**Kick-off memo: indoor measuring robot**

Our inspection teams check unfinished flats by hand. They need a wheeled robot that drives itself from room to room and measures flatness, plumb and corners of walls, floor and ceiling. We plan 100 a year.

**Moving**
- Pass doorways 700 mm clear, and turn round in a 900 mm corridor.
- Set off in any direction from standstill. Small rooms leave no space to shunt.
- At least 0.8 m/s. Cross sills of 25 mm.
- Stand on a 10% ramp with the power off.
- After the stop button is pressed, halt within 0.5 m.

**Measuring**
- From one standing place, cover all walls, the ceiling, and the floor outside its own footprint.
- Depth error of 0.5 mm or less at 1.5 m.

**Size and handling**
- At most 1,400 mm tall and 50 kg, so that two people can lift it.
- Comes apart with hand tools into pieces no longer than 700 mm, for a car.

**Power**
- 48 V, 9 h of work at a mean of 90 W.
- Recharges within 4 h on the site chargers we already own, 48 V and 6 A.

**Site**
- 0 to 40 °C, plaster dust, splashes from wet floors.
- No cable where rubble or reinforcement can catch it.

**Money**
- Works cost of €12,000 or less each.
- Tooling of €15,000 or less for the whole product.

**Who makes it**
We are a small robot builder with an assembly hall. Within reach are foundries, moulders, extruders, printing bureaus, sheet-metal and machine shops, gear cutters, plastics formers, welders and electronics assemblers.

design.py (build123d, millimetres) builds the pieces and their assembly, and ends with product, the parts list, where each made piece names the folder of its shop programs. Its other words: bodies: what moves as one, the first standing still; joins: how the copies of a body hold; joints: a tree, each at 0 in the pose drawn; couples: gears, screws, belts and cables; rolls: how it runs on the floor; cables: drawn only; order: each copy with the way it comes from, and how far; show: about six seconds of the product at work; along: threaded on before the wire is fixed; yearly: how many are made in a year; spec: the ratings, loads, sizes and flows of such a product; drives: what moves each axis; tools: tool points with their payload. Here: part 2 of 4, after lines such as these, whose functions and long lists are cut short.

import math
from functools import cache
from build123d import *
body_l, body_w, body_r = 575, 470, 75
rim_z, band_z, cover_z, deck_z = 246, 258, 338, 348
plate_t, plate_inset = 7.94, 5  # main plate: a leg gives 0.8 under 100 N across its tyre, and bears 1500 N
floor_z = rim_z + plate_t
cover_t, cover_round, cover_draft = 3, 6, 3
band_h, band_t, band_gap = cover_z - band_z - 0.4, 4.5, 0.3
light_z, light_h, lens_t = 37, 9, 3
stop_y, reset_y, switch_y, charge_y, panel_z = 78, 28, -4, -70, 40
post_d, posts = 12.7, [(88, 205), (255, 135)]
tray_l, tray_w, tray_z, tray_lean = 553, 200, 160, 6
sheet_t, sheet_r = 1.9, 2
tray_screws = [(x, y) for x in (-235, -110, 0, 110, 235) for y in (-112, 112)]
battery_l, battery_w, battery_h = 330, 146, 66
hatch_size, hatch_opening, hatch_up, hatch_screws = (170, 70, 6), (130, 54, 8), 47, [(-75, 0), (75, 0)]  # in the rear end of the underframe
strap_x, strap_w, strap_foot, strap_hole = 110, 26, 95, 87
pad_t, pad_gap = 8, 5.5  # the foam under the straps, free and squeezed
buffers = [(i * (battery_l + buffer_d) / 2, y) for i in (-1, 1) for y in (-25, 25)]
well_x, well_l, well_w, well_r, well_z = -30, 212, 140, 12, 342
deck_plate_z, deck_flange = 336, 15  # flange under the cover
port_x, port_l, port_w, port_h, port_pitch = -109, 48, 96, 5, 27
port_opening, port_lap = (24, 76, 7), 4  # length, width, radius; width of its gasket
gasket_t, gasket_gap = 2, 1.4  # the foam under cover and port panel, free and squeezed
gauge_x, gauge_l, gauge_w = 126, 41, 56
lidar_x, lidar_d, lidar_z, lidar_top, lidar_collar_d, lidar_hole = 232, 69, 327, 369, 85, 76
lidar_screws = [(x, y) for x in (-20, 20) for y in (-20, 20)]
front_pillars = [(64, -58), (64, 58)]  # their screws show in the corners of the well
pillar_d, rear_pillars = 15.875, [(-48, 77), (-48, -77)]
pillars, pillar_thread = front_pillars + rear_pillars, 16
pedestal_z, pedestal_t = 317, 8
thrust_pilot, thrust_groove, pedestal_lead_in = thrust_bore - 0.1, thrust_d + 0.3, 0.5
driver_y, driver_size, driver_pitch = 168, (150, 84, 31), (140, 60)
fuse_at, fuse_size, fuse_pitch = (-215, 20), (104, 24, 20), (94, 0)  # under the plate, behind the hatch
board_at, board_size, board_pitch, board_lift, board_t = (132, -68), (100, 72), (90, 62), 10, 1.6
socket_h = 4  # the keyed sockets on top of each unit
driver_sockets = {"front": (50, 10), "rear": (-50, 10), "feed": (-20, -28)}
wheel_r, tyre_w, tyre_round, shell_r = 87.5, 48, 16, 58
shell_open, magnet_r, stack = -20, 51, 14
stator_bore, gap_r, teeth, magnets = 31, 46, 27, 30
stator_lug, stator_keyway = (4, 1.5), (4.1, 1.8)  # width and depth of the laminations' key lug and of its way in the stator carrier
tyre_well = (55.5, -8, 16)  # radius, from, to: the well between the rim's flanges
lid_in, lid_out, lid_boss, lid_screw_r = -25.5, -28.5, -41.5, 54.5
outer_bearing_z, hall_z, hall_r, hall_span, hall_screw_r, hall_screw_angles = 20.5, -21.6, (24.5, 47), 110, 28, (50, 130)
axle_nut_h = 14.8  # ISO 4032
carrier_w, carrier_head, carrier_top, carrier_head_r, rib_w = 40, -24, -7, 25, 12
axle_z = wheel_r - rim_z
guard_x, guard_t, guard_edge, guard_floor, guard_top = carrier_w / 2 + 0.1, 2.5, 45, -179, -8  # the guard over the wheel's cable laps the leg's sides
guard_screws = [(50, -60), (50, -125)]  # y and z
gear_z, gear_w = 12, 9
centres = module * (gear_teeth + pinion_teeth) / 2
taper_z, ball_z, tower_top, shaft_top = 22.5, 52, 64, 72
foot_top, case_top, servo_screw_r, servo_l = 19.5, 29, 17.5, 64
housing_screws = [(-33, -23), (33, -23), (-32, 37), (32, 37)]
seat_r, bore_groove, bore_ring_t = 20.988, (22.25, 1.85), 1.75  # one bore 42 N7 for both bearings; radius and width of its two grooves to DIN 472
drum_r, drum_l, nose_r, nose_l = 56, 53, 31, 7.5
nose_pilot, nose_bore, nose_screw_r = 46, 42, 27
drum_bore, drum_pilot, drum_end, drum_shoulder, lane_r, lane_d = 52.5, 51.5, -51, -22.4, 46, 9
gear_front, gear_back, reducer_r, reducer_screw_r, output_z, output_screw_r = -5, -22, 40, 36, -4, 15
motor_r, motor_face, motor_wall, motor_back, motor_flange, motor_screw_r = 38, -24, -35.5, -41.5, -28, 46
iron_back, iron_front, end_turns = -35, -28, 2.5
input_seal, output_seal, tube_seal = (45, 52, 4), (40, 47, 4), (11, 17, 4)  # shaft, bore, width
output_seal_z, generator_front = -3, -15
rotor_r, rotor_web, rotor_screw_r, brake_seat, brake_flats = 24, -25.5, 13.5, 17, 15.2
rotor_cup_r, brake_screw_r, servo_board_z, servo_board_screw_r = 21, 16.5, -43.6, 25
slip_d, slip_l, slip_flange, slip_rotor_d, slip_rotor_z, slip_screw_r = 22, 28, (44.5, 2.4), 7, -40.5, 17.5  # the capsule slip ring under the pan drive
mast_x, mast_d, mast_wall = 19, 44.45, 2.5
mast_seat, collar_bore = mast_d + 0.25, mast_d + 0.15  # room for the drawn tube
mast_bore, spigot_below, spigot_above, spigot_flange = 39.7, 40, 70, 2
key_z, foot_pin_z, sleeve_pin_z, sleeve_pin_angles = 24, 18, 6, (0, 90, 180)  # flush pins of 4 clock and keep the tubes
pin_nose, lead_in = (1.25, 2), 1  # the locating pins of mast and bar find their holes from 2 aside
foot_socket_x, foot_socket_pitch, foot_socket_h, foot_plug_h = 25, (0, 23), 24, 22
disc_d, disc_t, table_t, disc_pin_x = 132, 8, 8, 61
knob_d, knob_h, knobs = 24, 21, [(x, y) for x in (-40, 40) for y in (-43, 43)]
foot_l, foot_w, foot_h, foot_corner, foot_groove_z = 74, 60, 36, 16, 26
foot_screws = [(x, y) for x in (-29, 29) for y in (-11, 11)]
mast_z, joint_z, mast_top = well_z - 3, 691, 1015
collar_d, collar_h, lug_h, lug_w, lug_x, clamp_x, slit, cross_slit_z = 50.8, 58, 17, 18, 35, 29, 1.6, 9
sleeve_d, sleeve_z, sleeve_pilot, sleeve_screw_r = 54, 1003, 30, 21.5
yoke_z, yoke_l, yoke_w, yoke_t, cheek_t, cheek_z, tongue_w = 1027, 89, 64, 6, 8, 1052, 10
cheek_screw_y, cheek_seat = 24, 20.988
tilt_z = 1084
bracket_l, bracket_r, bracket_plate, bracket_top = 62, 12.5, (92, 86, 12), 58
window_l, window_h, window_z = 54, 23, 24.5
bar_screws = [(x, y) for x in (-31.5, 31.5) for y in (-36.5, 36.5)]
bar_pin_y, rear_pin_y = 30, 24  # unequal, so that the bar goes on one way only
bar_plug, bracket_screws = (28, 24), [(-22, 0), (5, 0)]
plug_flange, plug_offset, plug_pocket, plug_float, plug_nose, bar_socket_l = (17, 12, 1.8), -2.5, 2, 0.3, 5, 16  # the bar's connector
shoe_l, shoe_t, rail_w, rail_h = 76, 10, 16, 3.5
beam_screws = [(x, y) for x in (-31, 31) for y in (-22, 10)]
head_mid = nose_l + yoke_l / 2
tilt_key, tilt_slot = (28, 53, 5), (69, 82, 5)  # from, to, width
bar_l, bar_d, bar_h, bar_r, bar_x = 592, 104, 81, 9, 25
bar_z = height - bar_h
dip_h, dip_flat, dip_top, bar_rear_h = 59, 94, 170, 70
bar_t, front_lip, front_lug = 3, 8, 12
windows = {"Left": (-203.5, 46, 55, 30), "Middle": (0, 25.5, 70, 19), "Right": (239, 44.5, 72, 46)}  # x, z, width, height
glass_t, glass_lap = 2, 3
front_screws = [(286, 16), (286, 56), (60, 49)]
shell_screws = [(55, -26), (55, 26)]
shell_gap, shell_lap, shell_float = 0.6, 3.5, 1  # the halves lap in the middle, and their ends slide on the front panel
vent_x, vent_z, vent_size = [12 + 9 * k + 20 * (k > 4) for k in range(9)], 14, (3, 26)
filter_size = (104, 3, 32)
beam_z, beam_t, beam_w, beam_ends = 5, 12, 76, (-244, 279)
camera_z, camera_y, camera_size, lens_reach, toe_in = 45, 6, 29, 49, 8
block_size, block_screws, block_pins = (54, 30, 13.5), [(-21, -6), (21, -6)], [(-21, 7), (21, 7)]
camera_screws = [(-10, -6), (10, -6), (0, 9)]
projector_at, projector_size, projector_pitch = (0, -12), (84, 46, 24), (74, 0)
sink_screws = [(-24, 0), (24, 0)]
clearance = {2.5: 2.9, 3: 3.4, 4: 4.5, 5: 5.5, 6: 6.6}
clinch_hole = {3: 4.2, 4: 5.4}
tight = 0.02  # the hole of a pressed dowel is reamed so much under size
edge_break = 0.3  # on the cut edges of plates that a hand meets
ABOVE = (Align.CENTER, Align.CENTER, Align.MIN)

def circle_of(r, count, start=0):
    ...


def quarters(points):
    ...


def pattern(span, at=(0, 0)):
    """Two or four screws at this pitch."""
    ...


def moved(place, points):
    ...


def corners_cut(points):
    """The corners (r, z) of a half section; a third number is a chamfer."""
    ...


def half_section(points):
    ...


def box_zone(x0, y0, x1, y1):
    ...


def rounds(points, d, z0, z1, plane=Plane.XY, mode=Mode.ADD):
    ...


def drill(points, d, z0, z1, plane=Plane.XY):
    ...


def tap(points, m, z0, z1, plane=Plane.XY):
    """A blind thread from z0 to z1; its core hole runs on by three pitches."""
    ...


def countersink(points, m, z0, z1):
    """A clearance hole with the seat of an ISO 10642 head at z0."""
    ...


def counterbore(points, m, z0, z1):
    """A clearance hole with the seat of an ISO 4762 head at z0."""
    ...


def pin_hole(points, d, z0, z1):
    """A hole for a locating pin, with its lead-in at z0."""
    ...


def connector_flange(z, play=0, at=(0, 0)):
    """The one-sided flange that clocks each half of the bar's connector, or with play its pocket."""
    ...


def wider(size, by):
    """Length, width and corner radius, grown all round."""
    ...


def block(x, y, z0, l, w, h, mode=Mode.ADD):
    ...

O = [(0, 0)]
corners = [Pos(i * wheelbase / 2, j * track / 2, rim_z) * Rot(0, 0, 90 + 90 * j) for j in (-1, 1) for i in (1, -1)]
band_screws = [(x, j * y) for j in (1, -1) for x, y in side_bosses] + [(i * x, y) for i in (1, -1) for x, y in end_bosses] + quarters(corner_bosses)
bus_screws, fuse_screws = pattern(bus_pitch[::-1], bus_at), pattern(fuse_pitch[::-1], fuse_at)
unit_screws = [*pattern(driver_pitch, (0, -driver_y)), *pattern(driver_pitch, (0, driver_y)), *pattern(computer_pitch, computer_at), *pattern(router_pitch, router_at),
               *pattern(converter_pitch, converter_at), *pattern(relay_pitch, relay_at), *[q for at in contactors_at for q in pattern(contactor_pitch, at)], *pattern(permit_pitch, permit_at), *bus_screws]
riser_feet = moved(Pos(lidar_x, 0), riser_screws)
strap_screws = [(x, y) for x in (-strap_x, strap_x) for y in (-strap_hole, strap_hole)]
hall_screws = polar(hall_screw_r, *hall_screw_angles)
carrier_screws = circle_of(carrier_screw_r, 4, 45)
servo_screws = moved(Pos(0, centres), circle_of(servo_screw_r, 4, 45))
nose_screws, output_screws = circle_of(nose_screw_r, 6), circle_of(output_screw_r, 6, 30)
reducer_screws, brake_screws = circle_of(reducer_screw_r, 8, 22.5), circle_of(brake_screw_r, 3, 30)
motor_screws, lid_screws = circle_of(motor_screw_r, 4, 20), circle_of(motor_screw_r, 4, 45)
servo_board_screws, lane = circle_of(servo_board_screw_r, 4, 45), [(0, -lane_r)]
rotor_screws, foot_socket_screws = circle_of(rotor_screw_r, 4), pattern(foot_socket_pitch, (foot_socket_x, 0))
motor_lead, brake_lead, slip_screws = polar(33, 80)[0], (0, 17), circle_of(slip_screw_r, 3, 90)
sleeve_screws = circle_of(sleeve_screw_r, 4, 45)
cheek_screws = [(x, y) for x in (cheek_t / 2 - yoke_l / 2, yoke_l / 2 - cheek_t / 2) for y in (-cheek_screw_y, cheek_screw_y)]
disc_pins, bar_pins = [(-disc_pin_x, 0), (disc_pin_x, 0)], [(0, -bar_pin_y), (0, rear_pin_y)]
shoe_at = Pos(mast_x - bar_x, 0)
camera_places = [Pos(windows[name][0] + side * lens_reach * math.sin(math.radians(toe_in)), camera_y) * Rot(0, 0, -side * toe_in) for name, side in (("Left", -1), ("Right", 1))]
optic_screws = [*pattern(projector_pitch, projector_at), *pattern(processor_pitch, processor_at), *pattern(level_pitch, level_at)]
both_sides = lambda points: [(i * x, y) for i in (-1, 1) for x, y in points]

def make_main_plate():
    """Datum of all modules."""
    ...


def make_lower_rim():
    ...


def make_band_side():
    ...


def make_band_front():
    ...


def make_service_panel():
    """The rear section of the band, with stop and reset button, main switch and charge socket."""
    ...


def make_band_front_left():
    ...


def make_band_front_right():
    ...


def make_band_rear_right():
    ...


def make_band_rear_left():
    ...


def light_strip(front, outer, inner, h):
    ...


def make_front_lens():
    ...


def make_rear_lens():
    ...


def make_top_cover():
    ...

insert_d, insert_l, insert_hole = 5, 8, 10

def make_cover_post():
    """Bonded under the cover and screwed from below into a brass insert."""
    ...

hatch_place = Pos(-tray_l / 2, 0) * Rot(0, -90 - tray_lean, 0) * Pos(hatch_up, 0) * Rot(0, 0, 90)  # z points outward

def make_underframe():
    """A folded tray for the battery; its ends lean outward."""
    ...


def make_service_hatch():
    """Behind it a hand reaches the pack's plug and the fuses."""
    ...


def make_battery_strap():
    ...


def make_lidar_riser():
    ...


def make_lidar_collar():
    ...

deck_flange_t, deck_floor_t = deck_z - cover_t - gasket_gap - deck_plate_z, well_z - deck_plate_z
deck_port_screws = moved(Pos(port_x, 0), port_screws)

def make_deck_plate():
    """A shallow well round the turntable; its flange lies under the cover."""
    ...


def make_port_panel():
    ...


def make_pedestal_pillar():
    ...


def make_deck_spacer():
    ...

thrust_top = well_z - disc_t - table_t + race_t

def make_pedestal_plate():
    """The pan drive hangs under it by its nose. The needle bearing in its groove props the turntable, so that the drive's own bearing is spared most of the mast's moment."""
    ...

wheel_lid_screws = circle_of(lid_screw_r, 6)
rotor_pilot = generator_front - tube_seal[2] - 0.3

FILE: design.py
rotor_shaft_section = [(6, rotor_pilot), (tube_seal[1] / 2 - 0.01, rotor_pilot, 0.4), (tube_seal[1] / 2 - 0.01, gear_back), (17, gear_back), (17, gear_back - 0.7), (input_seal[0] / 2, gear_back - 0.7, 0.6), (input_seal[0] / 2, iron_front + 0.9),
                       (rotor_r + 0.6, iron_front + 0.9), (rotor_r + 0.6, iron_front), (rotor_r - 0.02, iron_front), (rotor_r - 0.02, iron_back, 0.4),
                       (brake_seat / 2, iron_back), (brake_seat / 2, motor_wall), (7.5, motor_wall), (7.5, -43, 0.4), (6, -43)]
ring_groove = (14.3, motor_wall - 5, 1.1)  # diameter, from, width


def brake_drive(z, play=0):
    """The seat with two flats that turns the brake's disc."""
    with BuildSketch(Plane.XY.offset(z)) as sketch:
        Circle((brake_seat + play) / 2)
        Rectangle(brake_flats + play, 2 * brake_seat, mode=Mode.INTERSECT)
    return sketch.sketch


@cache
def make_rotor_shaft():
    """Screwed to the wave generator; a cup for the magnet ring with the brake inside it; seat 15 j6 and a snap ring for bearing 6802."""
    with BuildPart() as p:
        revolve(half_section(rotor_shaft_section), Axis.Z)
        with BuildSketch(Plane.XY.offset(motor_wall)):
            Circle(rotor_cup_r)
            add(brake_drive(0), mode=Mode.SUBTRACT)
        extrude(amount=rotor_web - motor_wall, mode=Mode.SUBTRACT)
        d, z, w = ring_groove
        revolve(half_section(box_zone(d / 2, z - w, 8, z)), Axis.Z, mode=Mode.SUBTRACT)
        countersink(rotor_screws, 3, rotor_web, gear_back)
    return p.part


cable_tube_section = [(4.5, -7, 0.5), (7.98, -7), (7.98, -13, 0.4), (5.48, -13), (5.48, -44.9), (4.5, -44.9, 0.3)]


@cache
def make_cable_tube():
    """Turns with the output: shields the cables from the rotor, bears the inner lip seal and carries the output's encoder ring."""
    with BuildPart() as p:
        revolve(half_section(cable_tube_section), Axis.Z)
    return p.part


# ======== Mast
pan_z = pedestal_z - nose_l
table_top = well_z - disc_t - pan_z
turntable_section = [(5.5, output_z - 2.5), (7.985, output_z - 2.5, 0.4), (7.985, output_z), (20, output_z, 0.4), (20, table_top - table_t), (thrust_pilot / 2, table_top - table_t, 0.3), (thrust_pilot / 2, thrust_top - pan_z),
                     (disc_d / 2 - 0.5, thrust_top - pan_z, 0.5), (disc_d / 2 - 0.5, table_top, 0.5), (9, table_top, 0.5), (9, 4), (5.5, 4)]


@cache
def make_turntable():
    """On the pan drive's output."""
    with BuildPart() as p:
        revolve(half_section(turntable_section), Axis.Z)
        drill(output_screws, clearance[4], output_z, table_top)
        drill(output_screws, 8, table_top - 10, table_top)
        drill(knobs, 6, 0, table_top)
        drill(disc_pins, 5 - tight, 0, table_top)
        drill(foot_socket_screws, 3, 0, table_top)
    return p.part


mast_plate_screws = moved(Pos(mast_x, 0), foot_screws)
mast_plate_section = [(0, 0), (disc_d / 2, 0, 0.4), (disc_d / 2, disc_t, 0.4), (0, disc_t)]


@cache
def make_mast_plate():
    """The round plate in the deck: four star knobs hold it, and the mast comes off with it."""
    with BuildPart() as p:
        revolve(half_section(mast_plate_section), Axis.Z)
        drill([(mast_x, 0)], mast_seat, disc_t - (well_z - mast_z), disc_t)
        drill([(mast_x - 2, 0)], mast_d - 4, 0, disc_t)
        drill(knobs, clearance[6], 0, disc_t)
        pin_hole(disc_pins[:1], 5.03, 0, disc_t)
        pin_hole(disc_pins[1:], 5.3, 0, disc_t)
        countersink(mast_plate_screws, 5, 0, disc_t)
    return p.part


@cache
def make_mast_foot():
    with BuildPart() as p:
        with BuildSketch() as plan:
            Rectangle(foot_l, foot_w)
            chamfer(plan.vertices(), foot_corner)
            fillet(plan.vertices(), 8)
        extrude(amount=foot_h)
        drill(O, mast_seat, 0, foot_h)
        chamfer(p.edges().group_by(Axis.Z)[-1], 1)
        for side in (-1, 1):
            block(0, side * foot_w / 2, foot_groove_z, foot_l, 3, 2, Mode.SUBTRACT)
        tap(foot_screws, 5, 0, 14)
        drill([(0, foot_pin_z)], 4 - tight, 0, -foot_w, Plane.XZ)
    return p.part


tube_end = spigot_flange / 2
lower_l, upper_l, notch_l = joint_z - tube_end - mast_z, mast_top - joint_z - tube_end, key_z - tube_end + 2.5
lower_pins = [(90, key_z - tube_end), (180, joint_z - tube_end - well_z - foot_pin_z)]  # angle, and distance from the tube's end at the joint
upper_pins = [(a - 90, sleeve_z + sleeve_pin_z - joint_z - tube_end) for a in sleeve_pin_angles]


def tube_section(length, spigot):
    return [(mast_bore / 2, 0, 0.3), (mast_d / 2, 0, 0.5), (mast_d / 2, length, 0.5), (mast_d / 2 - mast_wall, length), (mast_d / 2 - mast_wall, spigot + 2), (mast_bore / 2, spigot + 2)]


lower_mast_section, upper_mast_section = tube_section(lower_l, spigot_below), tube_section(upper_l, spigot_above)


def mast_tube(section, pins):
    """Drawn tube 1 3/4 inch; the end at z = 0 is bored for the spigot, and the holes for the pins are reamed."""
    with BuildPart() as p:
        revolve(half_section(section), Axis.Z)
        for angle, z in pins:
            drill([(0, z)], 4.03, 0, mast_d, Plane.YZ.rotated((0, 0, angle)))
    return p.part


@cache
def make_lower_mast():
    return mast_tube(lower_mast_section, lower_pins)


@cache
def make_upper_mast():
    """Unless its notch meets the key pin, it stops in the collar's mouth and can't be clamped."""
    with BuildPart() as p:
        add(mast_tube(upper_mast_section, upper_pins))
        with BuildSketch(Plane.ZX):
            SlotOverall(2 * notch_l, 4.1)
        extrude(amount=mast_d, mode=Mode.SUBTRACT)
    return p.part


spigot_r = mast_bore / 2 - 0.04
mast_spigot_section = [(16, -spigot_below), (spigot_r, -spigot_below, 0.8), (spigot_r, -tube_end), (22, -tube_end), (22, tube_end), (spigot_r, tube_end), (spigot_r, spigot_above, 1),
                       (10.05, spigot_above), (10.05, spigot_above - 10), (16, spigot_above - 10)]


@cache
def make_mast_spigot():
    """Bonded in the lower tube up to its flange; it guides the upper one and holds the socket at its top, where fingers reach it."""
    with BuildPart() as p:
        revolve(half_section(mast_spigot_section), Axis.Z)
    return p.part


clamp_screws = [(clamp_x, side * (collar_h - lug_h) / 2) for side in (-1, 1)]


@cache
def make_mast_collar():
    with BuildPart() as p:
        with BuildSketch() as plan:
            Circle(collar_d / 2)
            Rectangle(lug_x, lug_w, align=(Align.MIN, Align.CENTER))
            fillet([v for v in plan.vertices() if 0 < v.X < collar_d / 2], 8.2)
        extrude(amount=collar_h / 2, both=True)
        drill(clamp_screws, 9.5, lug_w / 2, collar_d, Plane.XZ)
        block(collar_d / 2 + 10.2, 0, lug_h - collar_h / 2, 20, collar_d, collar_h - 2 * lug_h, Mode.SUBTRACT)
        drill(O, collar_bore, -collar_h / 2, collar_h / 2)
        chamfer(p.edges().filter_by(GeomType.CIRCLE).filter_by(lambda e: abs(e.radius - collar_bore / 2) < 0.1), 0.5)
        block(collar_d / 2, 0, -collar_h / 2, collar_d / 2, slit, collar_h, Mode.SUBTRACT)
        for side in (-1, 1):
            block(collar_d / 2 - 8, 0, side * cross_slit_z - slit / 2, collar_d, collar_d, slit, Mode.SUBTRACT)
        drill(clamp_screws, clearance[5], 0, collar_d, Plane.XZ)
        drill(clamp_screws, 5, 0, -collar_d, Plane.XZ)
        drill([(0, -key_z), (0, key_z)], 4 - tight, -collar_d, 0, Plane.YZ)
    return p.part


sleeve_h = yoke_z - sleeve_z
top_sleeve_section = [(mast_seat / 2, 0, 0.5), (sleeve_d / 2, 0, 0.8), (sleeve_d / 2, sleeve_h), (sleeve_pilot / 2 - 0.02, sleeve_h), (sleeve_pilot / 2 - 0.02, sleeve_h + 2, 0.4), (13, sleeve_h + 2), (13, mast_top - sleeve_z), (mast_seat / 2, mast_top - sleeve_z)]


@cache
def make_top_sleeve():
    with BuildPart() as p:
        revolve(half_section(top_sleeve_section), Axis.Z)
        tap(sleeve_screws, 4, sleeve_h, sleeve_h - 7.5)
        for angle in sleeve_pin_angles:
            drill([(0, sleeve_pin_z)], 4 - tight, 0, sleeve_d, Plane.YZ.rotated((0, 0, angle)))
    return p.part


# ======== Head
stub_h = cheek_z - yoke_z


@cache
def make_yoke():
    """The foot of the yoke; the cheeks stand on its two ends, each with a tongue in a groove."""
    with BuildPart() as p:
        Box(yoke_l, yoke_w, stub_h, align=ABOVE)
        block(0, 0, yoke_t, yoke_l - 2 * cheek_t, yoke_w, stub_h, Mode.SUBTRACT)
        block(-yoke_l / 2, 0, yoke_t, 3 * cheek_t, tongue_w, stub_h, Mode.SUBTRACT)  # also the cables' way
        block(yoke_l / 2, 0, stub_h - 4, 3 * cheek_t, tongue_w, 4, Mode.SUBTRACT)
        drill(O, sleeve_pilot, 0, yoke_t)
        countersink(sleeve_screws, 4, yoke_t, 0)
        drill(cheek_screws, clearance[4], 0, stub_h)
    return p.part


cheek_drop = tilt_z - cheek_z
cheek_foot = Plane.XZ.offset(cheek_drop)
cheek_holes = [(x, cheek_t / 2) for x in (-cheek_screw_y, cheek_screw_y)]


def cheek():
    """A cheek lying flat, the tilt axis along z."""
    with BuildPart() as p:
        with BuildSketch():
            Circle(yoke_w / 2)
            Rectangle(yoke_w, cheek_drop, align=(Align.CENTER, Align.MAX))
            Rectangle(tongue_w - 0.06, cheek_drop + 3.5, align=(Align.CENTER, Align.MAX))
        extrude(amount=cheek_t)
    return p.part


@cache
def make_drive_cheek():
    with BuildPart() as p:
        add(cheek())
        drill(O, 35, 0, cheek_t)
        drill(O, nose_pilot, 0, 3)
        drill(nose_screws, clearance[4], 0, cheek_t)
        tap(cheek_holes, 4, 0, -11.5, cheek_foot)
    return p.part


@cache
def make_bearing_cheek():
    """Seat 21 N7 for bearing 6801."""
    with BuildPart() as p:
        add(cheek())
        revolve(half_section([(0, 0), (10.9, 0), (cheek_seat / 2, 0.4), (cheek_seat / 2, 5.6), (9, 5.6), (9, 6.3), (0, 6.3)]), Axis.Z, mode=Mode.SUBTRACT)
        tap(cheek_holes, 4, 0, -11.5, cheek_foot)
    return p.part


bracket_from, bracket_to, far_cheek = head_mid - bracket_l / 2, head_mid + bracket_l / 2, nose_l + yoke_l - cheek_t
tilt_shaft_section = [(3.5, 24.18), (4, 24), (4, output_z - 2.5, 0.8), (7.985, output_z - 2.5, 0.4), (7.985, output_z), (20, output_z, 0.4), (20, output_z + 6, 0.4), (11, output_z + 6), (11, bracket_from, 0.5), (7.985, bracket_from),
                      (7.985, bracket_to - 0.2, 0.5), (6, bracket_to - 0.2), (6, far_cheek + 5.4, 0.4), (3.5, far_cheek + 5.4)]


@cache
def make_tilt_shaft():
    """Hollow, with a slot where the bar's cable leaves it; keyway to DIN 6885."""
    with BuildPart() as p:
        revolve(half_section(tilt_shaft_section), Axis.Z)
        drill(output_screws, clearance[4], output_z, output_z + 6)
        for (start, end, w), floor in ((tilt_slot, 0), (tilt_key, 5)):
            with BuildSketch(Plane.YZ.offset(floor)), Locations((0, (start + end) / 2)):
                SlotOverall(end - start, w, rotation=90)
            extrude(amount=12, mode=Mode.SUBTRACT)
    return p.part


tilt_spacer_section = [(6.03, bracket_to, 0.3), (11, bracket_to, 0.3), (11, far_cheek - 0.6, 0.3), (7.3, far_cheek - 0.6), (7.3, far_cheek + 0.4), (6.03, far_cheek + 0.4)]


@cache
def make_tilt_spacer():
    with BuildPart() as p:
        revolve(half_section(tilt_spacer_section), Axis.Z)
    return p.part


bracket_under = bracket_top - bracket_plate[2]
lock_z = bracket_top - 8.5


@cache
def make_bar_bracket():
    """Keyed on the tilt shaft, with two set screws against the key's play; four M5 screws and two dowels take the bar."""
    with BuildPart() as p:
        with BuildSketch(Plane.XY.offset(bracket_under)):
            RectangleRounded(*bracket_plate[:2], 3)
        extrude(amount=bracket_plate[2])
        with BuildSketch(Plane.YZ):
            with Locations((0, -bracket_r)):
                Rectangle(2 * bracket_r, bracket_under + bracket_r, align=(Align.CENTER, Align.MIN))
            fillet(vertices().group_by(Axis.Y)[0], 12)
            Circle(8, mode=Mode.SUBTRACT)
            Rectangle(10.3, tilt_key[2], align=(Align.MIN, Align.CENTER), mode=Mode.SUBTRACT)
        extrude(amount=bracket_l / 2, both=True)
        with BuildSketch(Plane.XZ), Locations((0, window_z)):
            SlotOverall(window_l, window_h)
        extrude(amount=bracket_r, both=True, mode=Mode.SUBTRACT)
        with BuildSketch(Plane.XZ), Locations((bracket_l / 2, 0)):  # the cable's way out
            SlotOverall(26, 10)
        extrude(amount=-bracket_r, mode=Mode.SUBTRACT)
        counterbore(bar_screws, 5, bracket_under, bracket_top)
        pin_hole(bar_pins[:1], 5.03, bracket_top, bracket_under)
        pin_hole(bar_pins[1:], 5.2, bracket_top, bracket_under)
        drill([bar_plug], 9.1, bracket_under, bracket_top)
        extrude(connector_flange(bracket_top, 0.1, bar_plug), -plug_pocket, mode=Mode.SUBTRACT)
        drill(bracket_screws, 4, -bracket_r, 0)
        drill([(0, lock_z)], 4, bar_pin_y, bracket_plate[1] / 2, Plane.XZ)
    return p.part


@cache
def make_bar_shoe():
    with BuildPart() as p:
        with BuildSketch():
            RectangleRounded(shoe_l, bracket_plate[1], 2)
        extrude(amount=shoe_t)
        block(0, 0, 0, shoe_l - 2 * rail_w, bracket_plate[1], rail_h, Mode.SUBTRACT)
        drill(bar_screws + beam_screws, 5, 0, shoe_t)
        drill(bar_pins, 5 - tight, 0, shoe_t)
        drill([bar_plug], 9 + 2 * plug_float, 0, shoe_t)
        extrude(connector_flange(shoe_t, plug_float, bar_plug), -plug_pocket, mode=Mode.SUBTRACT)  # the plug floats here, under the beam
    return p.part


# ======== Measuring bar
beam_windows = [(-160, 42), (-104, 30), (124, 64), (198, 26)]  # x, length
beam_block_screws = [q for place in camera_places for q in moved(place, block_screws)]
beam_block_pins = [q for place in camera_places for q in moved(place, block_pins)]


@cache
def make_optical_beam():
    """Carries both cameras and the projector, and stands on the shoe."""
    with BuildPart() as p:
        with BuildSketch():
            with Locations((sum(beam_ends) / 2, 0)):
                RectangleRounded(beam_ends[1] - beam_ends[0], beam_w, 8)
            for x, length in beam_windows:
                with Locations((x, 0)):
                    RectangleRounded(length, beam_w - 28, 7, mode=Mode.SUBTRACT)
        extrude(amount=beam_t)
        counterbore(moved(shoe_at, beam_screws), 5, beam_t, 0)
        drill(moved(shoe_at, bar_pins[:1]), 5.03, 0, beam_t)
        drill(moved(shoe_at, bar_pins[1:]), 5.2, 0, beam_t)
        drill(moved(shoe_at, [bar_plug]), 11, 0, beam_t)
        drill(beam_block_screws + optic_screws + both_sides(shell_screws), 4, 0, beam_t)
        drill(beam_block_pins, 3 - tight, 0, beam_t)
    return p.part


@cache
def make_camera_block():
    with BuildPart() as p:
        with BuildSketch():
            RectangleRounded(*block_size[:2], 3)
        extrude(amount=block_size[2])
        drill(block_screws, clearance[4], 0, block_size[2])
        drill(block_pins[:1], 3.03, 0, block_size[2])
        drill(block_pins[1:], 3.2, 0, block_size[2])
        counterbore(camera_screws, 3, 0, block_size[2])
    return p.part


def dip_shift(inset):
    return inset * math.tan(math.atan2(bar_h - dip_h, dip_top - dip_flat) / 2)


def bar_outline(inset, plane, short=0):
    """The bar from the front: ends with rounded corners and a dip in the middle."""
    shift = dip_shift(inset)
    half = [(bar_l / 2 - inset - short, inset), (bar_l / 2 - inset - short, bar_h - inset), (dip_top + shift, bar_h - inset), (dip_flat + shift, dip_h - inset)]
    with BuildSketch(plane) as sketch:
        Polygon(*half, *[(-x, z) for x, z in half[::-1]], align=None)
        fillet([v for v in sketch.vertices() if abs(v.X) > dip_top + 20], max(bar_r - inset, 3.5))
    return sketch.sketch


@cache
def make_bar_front():
    """The front panel, face down; a lip enters the shell, and the panes are bonded in from behind."""
    with BuildPart() as p:
        extrude(bar_outline(0, Plane.XY), bar_t)
        extrude(bar_outline(bar_t + 0.4, Plane.XY, shell_float), front_lip)
        with BuildSketch(Plane.XY.offset(bar_t)) as room:
            add(bar_outline(2 * bar_t + 0.4, Plane.XY))
            with Locations(*both_sides(front_screws)):
                Circle(4.5, mode=Mode.SUBTRACT)
            fillet([v for v in room.vertices() if any(abs(math.dist((v.X, v.Y), q) - 4.5) < 0.01 for q in both_sides(front_screws)) and len([e for e in room.edges() if e.geom_type == GeomType.LINE and e.distance_to(v) < 0.01])], 1.7)
        extrude(amount=front_lip, mode=Mode.SUBTRACT)
        rounds(both_sides(front_screws), 9, bar_t, front_lug)
        for x, z, w, h in windows.values():
            with BuildSketch(), Locations((-x, z)):
                RectangleRounded(w, h, 4)
            extrude(amount=bar_t, mode=Mode.SUBTRACT)
            with BuildSketch(Plane.XY.offset(bar_t - glass_t)), Locations((-x, z)):
                RectangleRounded(w + 2 * glass_lap + 1.6, h + 2 * glass_lap + 1.6, 5)
            extrude(amount=glass_t, mode=Mode.SUBTRACT)
        chamfer(p.edges().group_by(Axis.Z)[0], edge_break)
        tap(both_sides(front_screws), 3, front_lug, front_lug - 8)
    return p.part


def bar_body(inset):
    """The shell's outside, or with an inset its room; the top falls toward the back, and dips in the middle."""
    with BuildPart() as p:
        for y, h in ((bar_t - bar_d / 2, bar_h), (front_lug - bar_d / 2, bar_h), (bar_d / 2 - inset, bar_rear_h)):
            with BuildSketch(Plane.XZ.offset(-y)), Locations((0, h / 2)):
                RectangleRounded(bar_l - 2 * inset, h - 2 * inset, bar_r - inset)
        loft(ruled=True)
        if not inset:
            fillet(p.edges().group_by(Axis.Y)[-1], 2)
        shift, rise = dip_shift(inset), bar_h - dip_h
        half = [(dip_flat + shift, dip_h - inset), (2 * dip_top - dip_flat + shift, bar_h + rise - inset)]
        with BuildSketch(Plane.XZ):
            Polygon(*half, *[(-x, z) for x, z in half[::-1]], align=None)
        extrude(amount=bar_d, both=True, mode=Mode.SUBTRACT)
    return p.part


@cache
def bar_shell(side):
    """The shell is split in the middle to fit the printer's bed."""
    back = Plane.XZ.offset(-bar_d / 2)
    screws, feet = [(side * x, z) for x, z in front_screws], [(side * x, y) for x, y in shell_screws]
    with BuildPart() as p:
        add(bar_body(0))
        add(bar_body(bar_t), mode=Mode.SUBTRACT)
        block(side * (bar_l + shell_gap) / 2, 0, 0, bar_l, 2 * bar_d, bar_h, Mode.INTERSECT)
        block(mast_x - bar_x, -10, 0, shoe_l + 1, bracket_plate[1] + 21, bar_t, Mode.SUBTRACT)
        rounds(screws, 11.6, 1, bar_d - front_lug, back)
        for x, z in screws:  # webs tie the screw tubes to the wall
            if abs(x) > dip_top:
                block(x + side * 5.5, front_lug / 2 - 0.5, z - 1.5, 6, bar_d - front_lug - 1, 3)
            else:
                block(x, front_lug / 2 - 0.5, z + 4, 3, bar_d - front_lug - 1, 4)
        drill(screws, 8.2, 0, bar_d - front_lug - 5, back)
        with BuildSketch(back), Locations(*screws):
            SlotCenterToCenter(2 * shell_float, 3.6)
        extrude(amount=bar_d - front_lug, mode=Mode.SUBTRACT)
        rounds(feet, 14, 1, beam_z)
        countersink(feet, 4, 0, beam_z)
        for x in vent_x:
            block(side * x, bar_d / 2, vent_z, vent_size[0], 2 * bar_t + 2, vent_size[1], Mode.SUBTRACT)
        if side < 0:  # a tongue along roof and back laps under the other half
            y, z = bar_d / 2 - bar_t, dip_h - bar_t
            for play, length in ((-1, shell_lap - shell_gap / 2), (shell_gap, 2 * shell_lap)):
                with BuildSketch(Plane.YZ.offset(-shell_lap)):
                    Polygon((y - play, bar_t + play), (y - play, z - play), (front_lip + 0.5 - bar_d / 2, z - play), (front_lip + 0.5 - bar_d / 2, z - 2), (y - 2, z - 2), (y - 2, bar_t + play), align=None)
                extrude(amount=length)
    return p.part


def make_bar_shell_left():
    return bar_shell(-1)


def make_bar_shell_right():
    return bar_shell(1)


# ======== Bought parts
@cache
def turned(*points):
    with BuildPart() as p:
        revolve(half_section(points), Axis.Z)
    return p.part


def ring(bore, outside, z0, z1):
    return turned((bore / 2, z0), (outside / 2, z0), (outside / 2, z1), (bore / 2, z1))


@cache
def screw(kind, d, length):
    """A standard screw: its head bears on z = 0, the shank points down."""
    r, key = d / 2, {2.5: 2, 3: 2.5, 4: 3, 5: 4}.get(d, 0)
    tip = [(0, -length), (r, -length, 0.12 * d)]
    if kind == "ISO4762":
        wide = {2.5: 4.5, 3: 5.5, 4: 7, 5: 8.5}[d] / 2
        section, top = [*tip, (r, 0), (wide, 0), (wide, d, 0.08 * d), (0, d)], d
    elif kind == "ISO7380":
        section, top, key = [*tip, (r, 0), (0.95 * d, 0), (0.95 * d, 0.1 * d), (0.75 * d, 0.37 * d), (0.42 * d, 0.55 * d), (0, 0.55 * d)], 0.55 * d, key * 0.8
    elif kind == "ISO10642":
        section, top, key = [*tip, (r, -0.62 * d), (1.12 * d, 0), (0, 0)], 0, key * 0.8
    elif kind == "ISO4026":
        section, top, key = [*tip, (r, 0), (0, 0)], 0, r
    else:
        section, top, key = [(0, -length), (0.1 * d, -length), (r, 0.8 * d - length), (r, 0), (0.95 * d, 0), (0.95 * d, 0.45 * d), (0.62 * d, 0.8 * d), (0, 0.8 * d)], 0.8 * d, 0
    with BuildPart() as p:
        revolve(half_section(section), Axis.Z)
        with BuildSketch(Plane.XY.offset(top)):
            if key:
                RegularPolygon(key / 2, 6, major_radius=False)
            else:
                with PolarLocations(0, 2, angular_range=180):
                    Rectangle(d, 0.2 * d)
        extrude(amount=-0.45 * d, mode=Mode.SUBTRACT)
    return p.part


def panel_nut(d):
    return ring(d, d + 6, -band_t - 3, -band_t)


def dowel(d, length):
    return turned((0, 0), (d / 2, 0, 0.1 * d), (d / 2, length, 0.1 * d), (0, length))


def locating_pin(length):
    """A pin of 5 with a tapered nose at its top."""
    return turned((0, 0), (2.5, 0, 0.5), (2.5, length - pin_nose[1]), (pin_nose[0], length), (0, length))


def clinch_nut(m, body, h):
    shank = clinch_hole[m]
    return turned((m / 2, -0.9), (shank / 2, -0.9), (shank / 2, 0), (body / 2, 0), (body / 2, h), (m / 2, h))


def lip_seal(shaft, bore, width):
    """Its back lies on z = 0, its lip faces the grease."""
    a, b = shaft / 2, bore / 2
    return turned((a, 1.5), (a + 1, 0), (b, 0), (b, width), (b - 1, width), (b - 1, 1.2), (a + 1.4, 1.2), (a + 1.1, 3.2), (a, 2.5))


def gasket(opening, width):
    with BuildPart() as p:
        with BuildSketch():
            RectangleRounded(*wider(opening, width))
            RectangleRounded(*opening, mode=Mode.SUBTRACT)
        extrude(amount=gasket_t)
    return p.part


def bearing_rings(bore, outside, width, z):
    """The inner and the outer ring of a ball bearing."""
    split = bore + 0.32 * (outside - bore)
    return Pos(0, 0, z) * ring(bore, split, 0, width), Pos(0, 0, z) * turned((split / 2 + 0.05, 0), (outside / 2, 0, 0.3), (outside / 2, width, 0.3), (split / 2 + 0.05, width))


@cache
def parallel_key(w, length):
    """DIN 6885 A, along z, its underside on y = 0."""
    with BuildPart() as p:
        with BuildSketch(Plane.ZX):
            SlotOverall(length, w)
        extrude(amount=w)
    return p.part


@cache
def make_tyre():
    """Moulded under size and stretched over the rim's flange; its bead fills the well."""
    with BuildPart() as p:
        with BuildSketch(Plane.XZ) as section:
            with Locations((shell_r + 0.05, 0)):
                Rectangle(wheel_r - shell_r - 0.05, tyre_w, align=(Align.MIN, Align.CENTER))
            fillet(section.vertices().group_by(Axis.X)[-1], tyre_round)
            fillet(section.vertices().group_by(Axis.X)[0], 2)
            Polygon(*corners_cut([(shell_r + 1, tyre_well[1]), (shell_r + 1, tyre_well[2]), (tyre_well[0], tyre_well[2], 0.5), (*tyre_well[:2], 0.5)]), align=None)
        revolve(axis=Axis.Z)
    return p.part


def wound_stator(bore, outside, count, half_stack, half_coil, coil_from, coil_to):
    with BuildPart() as p:
        rounds(O, outside, -half_stack, half_stack)
        drill(O, bore, -half_stack, half_stack)
        with PolarLocations((coil_from + coil_to) / 2, count):
            Box(coil_to - coil_from, 0.85 * 2 * math.pi * coil_from / count, 2 * half_coil)
    return p.part


@cache
def make_hub_stator():
    """The key lug lies under the middle tooth of a phase's three, so each Hall sensor stands at such a tooth."""
    with BuildPart() as p:
        add(wound_stator(2 * stator_bore, 2 * gap_r - 1, teeth, stack, stack + 4, 34, 42), rotation=(0, 0, 90))
        block(0, stator_bore, -stack, stator_lug[0], 2 * stator_lug[1], 2 * stack)
    return p.part


@cache
def make_magnet_ring():
    with BuildPart() as p:
        add(ring(2 * gap_r, 2 * magnet_r - 0.06, -stack, stack))
        with PolarLocations(gap_r + 1, magnets):
            Box(3, 0.8, 2 * stack, mode=Mode.SUBTRACT)
    return p.part


@cache
def make_wheel_encoder():
    with BuildPart() as p:
        block(0, -25, hall_z - 2.2, 14, 11.5, 2.2)
    return p.part


@cache
def make_axle_nut():
    with BuildPart() as p:
        with BuildSketch():
            RegularPolygon(12, 6, major_radius=False)
            Circle(8, mode=Mode.SUBTRACT)
        extrude(amount=axle_nut_h)
        revolve(half_section([(0, 0), (14.5, 0, 2.5), (14.5, axle_nut_h, 2.5), (0, axle_nut_h)]), Axis.Z, mode=Mode.INTERSECT)
    return p.part


@cache
def make_lock_nut():
    with BuildPart() as p:
        revolve(half_section([(10, 0), (13, 0), (16, 1.7), (16, 6), (10, 6)]), Axis.Z)
        with PolarLocations(16, 4):
            Box(4, 4, 12, mode=Mode.SUBTRACT)
    return p.part


@cache
def make_steering_servo():
    """Planetary gear, motor and driver; its face on z = 0."""
    with BuildPart() as p:
        revolve(half_section([(7.2, -3), (12.48, -3, 0.4), (12.48, 0), (21, 0), (21, 30), (20, 30), (20, 32), (21, 32), (21, servo_l, 1), (0, servo_l), (0, 10.2), (7.2, 10.2)]), Axis.Z)
        drill(circle_of(servo_screw_r, 4, 45), 3, 0, 8)
        block(0, 22, 48, 14, 6, 12)
    return p.part


@cache
def make_servo_output():
    seat = gear_z + gear_w - case_top
    with BuildPart() as p:
        revolve(half_section([(2, seat - gear_w + 0.3), (5, seat - gear_w + 0.3, 0.4), (5, seat), (7, seat), (7, 10), (0, 10), (0, seat + 2), (2, seat + 2)]), Axis.Z)
        block(5, 0, seat - gear_w + 1, 2.4, 3, 7)
    return p.part


@cache
def make_reducer_housing():
    """Circular spline and the outer ring of the crossed roller bearing."""
    with BuildPart() as p:
        revolve(half_section([(22.3, gear_front), (reducer_r - 0.02, gear_front, 0.4), (reducer_r - 0.02, gear_back), (22.3, gear_back)]), Axis.Z)
        drill(reducer_screws, clearance[3], gear_back, gear_front)
        drill(reducer_screws, 6, gear_back, gear_back + 3.5)
    return p.part


@cache
def make_reducer_output():
    """Flexspline and the inner ring of the crossed roller bearing."""
    with BuildPart() as p:
        revolve(half_section([(8, output_z), (20, output_z), (20, gear_front - 0.5), (22.2, gear_front - 0.5), (22.2, gear_back + 0.5), (21, gear_back + 0.5), (21, -14), (6, -14), (6, -13), (8, -13)]), Axis.Z)
        drill(output_screws, 4, output_z - 9.5, output_z)
    return p.part


@cache
def make_wave_generator():
    with BuildPart() as p:
        add(ring(tube_seal[1], 41.6, gear_back, generator_front))
        drill(rotor_screws, 3, gear_back, generator_front)
    return p.part


@cache
def make_joint_stator():
    half = (iron_front - iron_back) / 2
    with BuildPart() as p:
        with Locations((0, 0, iron_back + half)):
            add(wound_stator(56, 2 * motor_r - 0.06, 18, half, half + end_turns, 29, 35.5))
    return p.part


@cache
def make_brake():
    with BuildPart() as p:
        add(ring(22, 40, motor_wall, -27.6))
        drill(brake_screws, 2.5, motor_wall, motor_wall + 6)
    return p.part


@cache
def make_brake_disc():
    with BuildPart() as p:
        rounds(O, 21, -32, rotor_web)
        rounds(O, 36, -27.4, -26.2)
        extrude(brake_drive(-32, 0.1), rotor_web + 32, mode=Mode.SUBTRACT)
    return p.part


@cache
def make_snap_ring():
    d, z, _ = ring_groove
    with BuildPart() as p:
        add(ring(d, 17.8, z - 1, z))
        block(0, -d / 2, z - 1, 2, 5, 1, Mode.SUBTRACT)
    return p.part


@cache
def make_retaining_ring():
    with BuildPart() as p:
        add(ring(36.5, 2 * bore_groove[0], 0, bore_ring_t))
        block(0, -seat_r, 0, 10, 10, bore_ring_t, Mode.SUBTRACT)
    return p.part


@cache
def make_servo_board():
    """A ring-shaped driver that reads both encoder rings, on four soldered spacers."""
    back = servo_board_z - board_t
    with BuildPart() as p:
        add(ring(19, 74, back, servo_board_z))
        rounds(servo_board_screws, 5, back - 0.6, motor_back)
        drill(servo_board_screws, 2.7, back - 0.6, motor_back)
        block(4.5, -19, back - 4.8, 7, 17, 4.8)
        with Locations((0, 0, servo_board_z)), PolarLocations(28, 6, start_angle=0):
            Box(5, 6, 1, align=ABOVE)
    return p.part


def make_slip_ring():
    """The capsule with its flange; its fixed leads leave at the side."""
    with BuildPart() as p:
        rounds(O, slip_d, drum_end - slip_l, drum_end)
        chamfer(p.edges().filter_by(GeomType.CIRCLE), 0.5)
        rounds(O, slip_flange[0], -drum_l - slip_flange[1], -drum_l)
        drill(O, slip_rotor_d + 0.2, drum_end - 10.2, drum_end)
        drill(slip_screws, clearance[3], -drum_l - slip_flange[1], -drum_l)
    return p.part


def make_bar_plug():
    """The joint face of shoe and bracket is at z = 0; the keyed nose enters the socket."""
    with BuildPart() as p:
        revolve(half_section([(0, -plug_nose), (3, -plug_nose, 0.8), (3, 0.2), (4.5, 0.2), (4.5, 12), (0, 12)]), Axis.Z)
        block(-3, 0, 1 - plug_nose, 1.2, 1.2, plug_nose)
        extrude(connector_flange(shoe_t - plug_pocket), plug_flange[2])
    return p.part


def make_bar_socket():
    with BuildPart() as p:
        rounds(O, 9, -bar_socket_l, -plug_pocket)
        extrude(connector_flange(-plug_pocket), plug_flange[2])
        drill(O, 6.1, -plug_nose - 1, 0)
        block(-3, 0, -plug_nose, 1.4, 1.4, plug_nose, Mode.SUBTRACT)
    return p.part


@cache
def make_vent_filter():
    with BuildPart() as p:
        Box(*filter_size)
    return p.part


@cache
def make_star_knob():
    with BuildPart() as p:
        revolve(half_section([(0, -15), (3, -15, 0.7), (3, 0), (5, 0), (5, knob_h - 10), (8, knob_h - 6), (0, knob_h - 6)]), Axis.Z)
        with BuildSketch(Plane.XY.offset(knob_h - 6)) as star:
            Circle(knob_d / 2)
            with PolarLocations(knob_d / 2 + 2, 4, start_angle=20):
                Circle(6, mode=Mode.SUBTRACT)
            fillet([v for v in star.vertices() if abs(v.Y) > 0.01], 1.5)
        extrude(amount=6)
    return p.part


def cased(size, screw_pitch, sockets=(), fins=0):
    """A unit in a case, with ears for M4 screws and keyed sockets on top."""
    l, w, h = size
    with BuildPart() as p:
        Box(l, w, 2, align=ABOVE)
        drill(pattern(screw_pitch), clearance[4], 0, 2)
        with BuildSketch():
            RectangleRounded(screw_pitch[0] - 12, w, 2)
        extrude(amount=h)
        for k in range(fins):
            block((k - (fins - 1) / 2) * 6, 0, h - 4, 3, w - 44, 4, Mode.SUBTRACT)
        for x, y in sockets:
            block(x, y, h - 4, 11, 11, socket_h + 4)
    return p.part


@cache
def make_hub_driver():
    return cased(driver_size, driver_pitch, driver_sockets.values(), 13)


def make_projector():
    with BuildPart() as p:
        add(cased(projector_size, projector_pitch))
        rounds([(0, windows["Middle"][1] + 1.5 - beam_z - beam_t)], 15, 0, 33, Plane.XZ)
        drill(sink_screws, 3, projector_size[2] - 7, projector_size[2])
    return p.part


def make_heat_sink():
    with BuildPart() as p:
        Box(62, projector_size[1], 3, align=ABOVE)
        with GridLocations(4, 0, 10, 1):
            Box(1.4, projector_size[1], 12, align=ABOVE)
        drill(sink_screws, clearance[3], 0, 3)
    return p.part


@cache
def make_camera():
    """With its C-mount lens toward -y."""
    with BuildPart() as p:
        Box(camera_size, 30, camera_size, align=ABOVE)
        axis = [(0, camera_size / 2)]
        rounds(axis, 25.4, 0, 20, Plane.XZ)
        rounds(axis, 28, 20, lens_reach, Plane.XZ)
        drill(axis, 22, lens_reach - 3, lens_reach, Plane.XZ)
        block(0, 17, 10, 12, 8, 9)
        drill(camera_screws, 3, 0, 6)
    return p.part


def pane(name):
    with BuildPart() as p:
        with BuildSketch():
            RectangleRounded(windows[name][2] + 2 * glass_lap, windows[name][3] + 2 * glass_lap, 4.5)
        extrude(amount=glass_t)
    return p.part


def make_lidar():
    top = lidar_top - lidar_z
    with BuildPart() as p:
        with BuildSketch():
            RectangleRounded(56, 56, 6)
        extrude(amount=14)
        rounds(O, lidar_d, 14, top)
        fillet(p.edges().group_by(Axis.Z)[-1], 3)
        rounds(O, 10, -5, 0)
        drill(lidar_screws, 3, 0, 8)
    return p.part


def make_battery():
    with BuildPart() as p:
        with BuildSketch():
            RectangleRounded(battery_l, battery_w, 6)
        extrude(amount=battery_h)
        chamfer(p.edges().group_by(Axis.Z)[-1], 2)
        block(-battery_l / 2, -54, 22, 12, 24, 36)
    return p.part


@cache
def make_battery_pad():
    with BuildPart() as p:
        Box(strap_w, battery_w - 10, pad_t, align=ABOVE)
    return p.part


def grommet(d):
    r = d / 2
    return turned((r - 3, -1.5), (r + 1.5, -1.5), (r + 1.5, 0), (r, 0), (r, plate_t), (r + 1.5, plate_t), (r + 1.5, plate_t + 1.5), (r - 3, plate_t + 1.5))


def make_foot_socket():
    """Its leads come in at the side."""
    with BuildPart() as p:
        with BuildSketch():
            SlotOverall(30, 12, rotation=90)
        extrude(amount=2)
        rounds(O, 15, 0, foot_socket_h)
        drill(O, 11, foot_socket_h - 6, foot_socket_h)
        drill(pattern(foot_socket_pitch), clearance[3], 0, 2)
    return p.part


def make_gauge():
    with BuildPart() as p:
        with BuildSketch():
            RectangleRounded(gauge_l, gauge_w, 1.5)
        extrude(amount=1)
        with BuildSketch():
            RectangleRounded(gauge_l - 4.6, gauge_w - 4.6, 3.5)
        extrude(amount=-12)
    return p.part


def make_usb_ports():
    with BuildPart() as p:
        block(0, 0, -14, 20, 70, 14)
        for y in (-port_pitch, 0, port_pitch):
            block(0, y, 0, 14.5, 7, port_h - 1)
            block(0, y, 0, 12.5, 5.1, port_h, Mode.SUBTRACT)
    return p.part

@cache
def make_board_spacer():
    with BuildPart() as p:
        with BuildSketch():
            RegularPolygon(2.75, 6, major_radius=False)
        extrude(amount=board_lift)
        rounds(O, 3, -5, 0)
        drill(O, 3, board_lift - 7, board_lift)
    return p.part


def panel_part(head, proud, neck, deep):
    """A switch or socket for a round hole; the panel's outside is at z = 0."""
    return turned((0, -deep), (neck / 2, -deep), (neck / 2, 0), (head / 2, 0), (head / 2, proud, proud / 3), (0, proud))


def make_stop_button():
    return turned((0, -38), (10.5, -38), (10.5, -12), (11, -12), (11, 0), (14, 0), (14, 4), (9, 4), (9, 9), (15, 9), (15, 15), (11, 18), (0, 18))


# ======== Places
FLIP = Rot(180, 0, 0)
wheels = [corner * Pos(0, 0, axle_z) * Rot(90, 0, 0) for corner in corners]
servos = [corner * Pos(0, centres, case_top) for corner in corners]
leg_sides = [corner * Location(Plane.YZ) for corner in corners]
pan_drive = Pos(0, 0, pan_z) * Rot(0, 0, -60)
tilt_drive = Location(Plane((mast_x - head_mid, 0, tilt_z), x_dir=(0, 1, 0), z_dir=(1, 0, 0)))
drives = [pan_drive, tilt_drive]
bracket = Pos(mast_x, 0, tilt_z)
shoe = bracket * Pos(0, 0, bracket_top)
bar = Pos(bar_x, 0, bar_z)
beam_top = bar * Pos(0, 0, beam_z + beam_t)
bar_face = bar * Location(Plane((0, -bar_d / 2, 0), x_dir=(-1, 0, 0), z_dir=(0, 1, 0)))
cameras = [beam_top * place * Pos(0, 0, block_size[2]) for place in camera_places]
band, turn = Pos(0, 0, band_z), Rot(0, 0, 180)
lights = {True: [Pos(0, 0, band_z + light_z) * r for r in (Rot(), FLIP)], False: [Pos(0, 0, band_z + light_z) * turn * r for r in (Rot(), FLIP)]}
on_panel = lambda y: Pos(-body_l / 2, y, band_z + panel_z) * Rot(0, -90, 0)
on_plate = lambda at, angle=0: Pos(*at, floor_z) * Rot(0, 0, angle)
drivers = [on_plate((0, -driver_y), 180), on_plate((0, driver_y))]
board = Pos(*board_at, floor_z + board_lift)
battery_z = tray_z + sheet_t
hatch, fuse_holder = Pos(0, 0, tray_z) * hatch_place, Pos(*fuse_at, rim_z) * Rot(0, 0, 90) * FLIP
inward_pin = lambda z, angle, r: Pos(mast_x, 0, z) * Rot(0, 0, angle) * Pos(r, 0) * Rot(0, -90, 0)
mast_pins = [inward_pin(well_z + foot_pin_z, 90, foot_w / 2), *[inward_pin(sleeve_z + sleeve_pin_z, a, sleeve_d / 2) for a in sleeve_pin_angles]]
collar, table = Pos(mast_x, 0, joint_z), Pos(0, 0, well_z - disc_t)
foot_socket, mast_socket = table * Pos(foot_socket_x, 0), collar * Pos(0, 0, spigot_above)


def down(points, z, places=(Pos(),)):
    """Places for screws whose shanks point to -z."""
    return [place * Pos(x, y, z) for place in places for x, y in points]


def up(points, z, places=(Pos(),)):
    return [place * FLIP for place in down(points, z, places)]


# Each standard screw: standard, size, length, places
screws = {
    "Band screw": ("TAPPING", 4.2, 25, up(band_screws, rim_z)),
    "Post screw": ("ISO7380", 4, 16, up(quarters(posts), rim_z)),
    "Underframe screw, thread lock": ("ISO7380", 4, 10, up(tray_screws, rim_z - sheet_t)),
    "Hatch screw": ("ISO7380", 4, 8, down(hatch_screws, sheet_t, [hatch])),
    "Holder screw, thread lock": ("ISO7380", 4, 8, up(fuse_screws, rim_z - 2)),
    "Strap screw, thread lock": ("ISO7380", 4, 6, up(strap_screws, tray_z)),
    "Buffer screw, thread lock": ("ISO7380", 4, 6, up(buffers, tray_z)),
    "Unit screw, thread lock": ("ISO7380", 4, 8, down(unit_screws, floor_z + 2)),
    "Riser screw, thread lock": ("ISO7380", 4, 8, down(riser_feet, floor_z + sheet_t)),
    "Lidar screw": ("ISO7380", 3, 8, up(lidar_screws, lidar_z - sheet_t, [Pos(lidar_x, 0)])),
    "Board screw": ("ISO7380", 3, 6, down(pattern(board_pitch), board_t, [board])),
    "Pillar screw, thread lock": ("ISO7380", 5, 20, up(pillars, rim_z)),
    "Deck screw, thread lock": ("ISO10642", 5, 40, down(front_pillars, well_z) + down(rear_pillars, deck_plate_z + deck_flange_t)),
    "Port screw": ("ISO7380", 3, 8, down(deck_port_screws, well_z + 2)),
    "Wheel cover screw, thread lock": ("ISO7380", 3, 16, up(wheel_lid_screws, lid_out, wheels)),
    "Hall board screw, thread lock": ("ISO7380", 2.5, 6, up(hall_screws, hall_z - board_t, wheels)),
    "Carrier screw, thread lock": ("ISO4762", 5, 45, up(carrier_screws, carrier_head, corners)),
    "Guard screw, thread lock": ("ISO7380", 4, 10, down(guard_screws, guard_x + guard_t, leg_sides) + up(guard_screws, -guard_x - guard_t, leg_sides)),
    "Housing screw, thread lock": ("ISO7380", 5, 20, up(housing_screws, 0, corners)),
    "Servo screw, thread lock": ("ISO10642", 3, 12, up(servo_screws, taper_z, corners)),
    "Pinion screw, thread lock": ("ISO7380", 4, 8, up([(0, centres)], gear_z - 1, corners)),
    "Reducer screw, thread lock": ("ISO4762", 3, 18, up(reducer_screws, gear_back + 3.5, drives)),
    "Rotor screw, thread lock": ("ISO10642", 3, 8, up(rotor_screws, rotor_web, drives)),
    "Motor screw, thread lock": ("ISO4762", 3, 12, up(motor_screws, motor_flange, drives)),
    "Brake screw, thread lock": ("ISO7380", 2.5, 10, up(brake_screws, motor_back, drives)),
    "Servo board screw, thread lock": ("ISO7380", 2.5, 8, up(servo_board_screws, servo_board_z - board_t - 0.6, drives)),
    "Drive cover screw": ("ISO10642", 3, 35, up(lid_screws, -drum_l, drives)),
    "Slip ring screw, thread lock": ("ISO7380", 3, 6, up(slip_screws, -drum_l - slip_flange[1], [pan_drive])),
    "Pan mount screw, thread lock": ("ISO10642", 4, 16, down(nose_screws, nose_l + pedestal_t, [pan_drive])),
    "Turntable screw, thread lock": ("ISO4762", 4, 25, down(output_screws, table_top - 10, [pan_drive])),
    "Socket screw, thread lock": ("ISO7380", 3, 6, down(foot_socket_screws, 2, [table])),
    "Foot screw, thread lock": ("ISO10642", 5, 20, up(mast_plate_screws, well_z - disc_t)),
    "Clamp screw": ("ISO4762", 5, 16, down(clamp_screws, lug_w / 2, [collar * Rot(90, 0, 0)])),
    "Yoke screw, thread lock": ("ISO10642", 4, 12, down(sleeve_screws, yoke_z + yoke_t, [Pos(mast_x, 0)])),
    "Cheek screw, thread lock": ("ISO7380", 4, 35, up(cheek_screws, yoke_z, [Pos(mast_x, 0)])),
    "Tilt mount screw, thread lock": ("ISO7380", 4, 16, down(nose_screws, nose_l + cheek_t, [tilt_drive])),
    "Tilt shaft screw, thread lock": ("ISO4762", 4, 14, down(output_screws, output_z + 6, [tilt_drive])),
    "Bracket screw, thread lock": ("ISO4026", 4, 4, up(bracket_screws, -11.985, [bracket])),
    "Bar screw": ("ISO4762", 5, 16, up(bar_screws, bracket_under + 5.5, [bracket])),
    "Lock screw": ("ISO4026", 4, 10, down([(0, lock_z)], bar_pin_y + 12.5, [bracket * Rot(90, 0, 0)])),
    "Beam screw, thread lock": ("ISO4762", 5, 16, down(moved(shoe_at, beam_screws), -5.5, [beam_top])),
    "Camera screw, thread lock": ("ISO4762", 3, 14, up(camera_screws, 3.5 - block_size[2], cameras)),
    "Block screw, thread lock": ("ISO4762", 4, 25, down(block_screws, 0, cameras)),
    "Optics screw, thread lock": ("ISO7380", 4, 10, down(optic_screws, 2, [beam_top])),
    "Heat sink screw": ("ISO7380", 3, 8, down(sink_screws, projector_size[2] + 3, [beam_top * Pos(*projector_at)])),
    "Shell screw": ("ISO10642", 4, 16, up(both_sides(shell_screws), 0, [bar])),
    "Front screw": ("ISO4762", 3, 12, down(both_sides(front_screws), front_lug + 5, [bar_face])),
}


def fitted(name):
    return [place * screw(*screws[name][:3]) for place in screws[name][3]]


if __name__ == "__main__":
    outer_bearing, inner_bearing = bearing_rings(15, 32, 9, outer_bearing_z), bearing_rings(17, 35, 10, lid_in - 10)
    top_bearing, rotor_bearing, cheek_bearing = bearing_rings(20, 42, 12, ball_z), bearing_rings(15, 24, 5, motor_wall - 5), bearing_rings(12, 21, 5, far_cheek + 0.6)
    assembly = Compound(children=[
        Pos(0, 0, rim_z) * make_main_plate(),  # Main plate-1
        Pos(0, 0, rim_z) * make_lower_rim(),  # Lower rim-1
        *[band * r * make_band_side() for r in (Rot(), turn)],  # Band side
        band * make_band_front(),  # Band front-1
        band * turn * make_service_panel(),  # Service panel-1
        band * make_band_front_left(),  # Band front left-1
        band * make_band_front_right(),  # Band front right-1
        band * turn * make_band_rear_right(),  # Band rear right-1
        band * turn * make_band_rear_left(),  # Band rear left-1
        *[place * make_front_lens() for place in lights[True]],  # Front lens
        *[place * make_rear_lens() for place in lights[False]],  # Rear lens
        *[place * light_strip(True, 3.4, 5, 5) for place in lights[True]],  # Front LED strip
        *[place * light_strip(False, 3.4, 5, 5) for place in lights[False]],  # Rear LED strip
        Pos(0, 0, cover_z) * make_top_cover(),  # Top cover-1
        *[place * make_cover_post() for place in down(quarters(posts), floor_z)],  # Cover post
        *[place * ring(4, insert_d, -insert_l, 0) for place in up(quarters(posts), floor_z)],  # Post insert
        Pos(well_x, 0, deck_z - cover_t - gasket_t) * gasket(wider((well_l, well_w, well_r), 1), 6),  # Cover gasket-1
        Pos(gauge_x, 0, deck_z) * make_gauge(),  # Battery gauge-1
        Pos(lidar_x, 0, deck_z) * make_lidar_collar(),  # Lidar collar-1
        Pos(lidar_x, 0, lidar_z) * make_lidar(),  # Lidar scanner-1
        Pos(lidar_x, 0, floor_z) * make_lidar_riser(),  # Lidar riser-1
        Pos(0, 0, deck_plate_z) * make_deck_plate(),  # Deck plate-1
        Pos(port_x, 0, well_z) * make_port_panel(),  # Port panel-1
        Pos(port_x, 0, well_z - gasket_gap) * gasket(port_opening, port_lap),  # Port gasket-1
        Pos(port_x, 0, well_z) * make_usb_ports(),  # USB ports-1
        *[place * make_pedestal_pillar() for place in down(pillars, floor_z)],  # Pedestal pillar
        *[place * make_deck_spacer() for place in down(pillars, pedestal_z + pedestal_t)],  # Deck spacer
        Pos(0, 0, pedestal_z) * make_pedestal_plate(),  # Pedestal plate-1
        Pos(0, 0, tray_z) * make_underframe(),  # Underframe-1
        hatch * make_service_hatch(),  # Service hatch-1
        *[place * clinch_nut(4, 7.9, 2) for place in up(hatch_screws, -sheet_t, [hatch])],  # Hatch nut
        Pos(0, 0, battery_z) * make_battery(),  # Battery-1
        *[Pos(x, 0, battery_z) * make_battery_strap() for x in (-strap_x, strap_x)],  # Battery strap
        *[Pos(x, 0, battery_z + battery_h + pad_gap - pad_t) * make_battery_pad() for x in (-strap_x, strap_x)],  # Battery pad
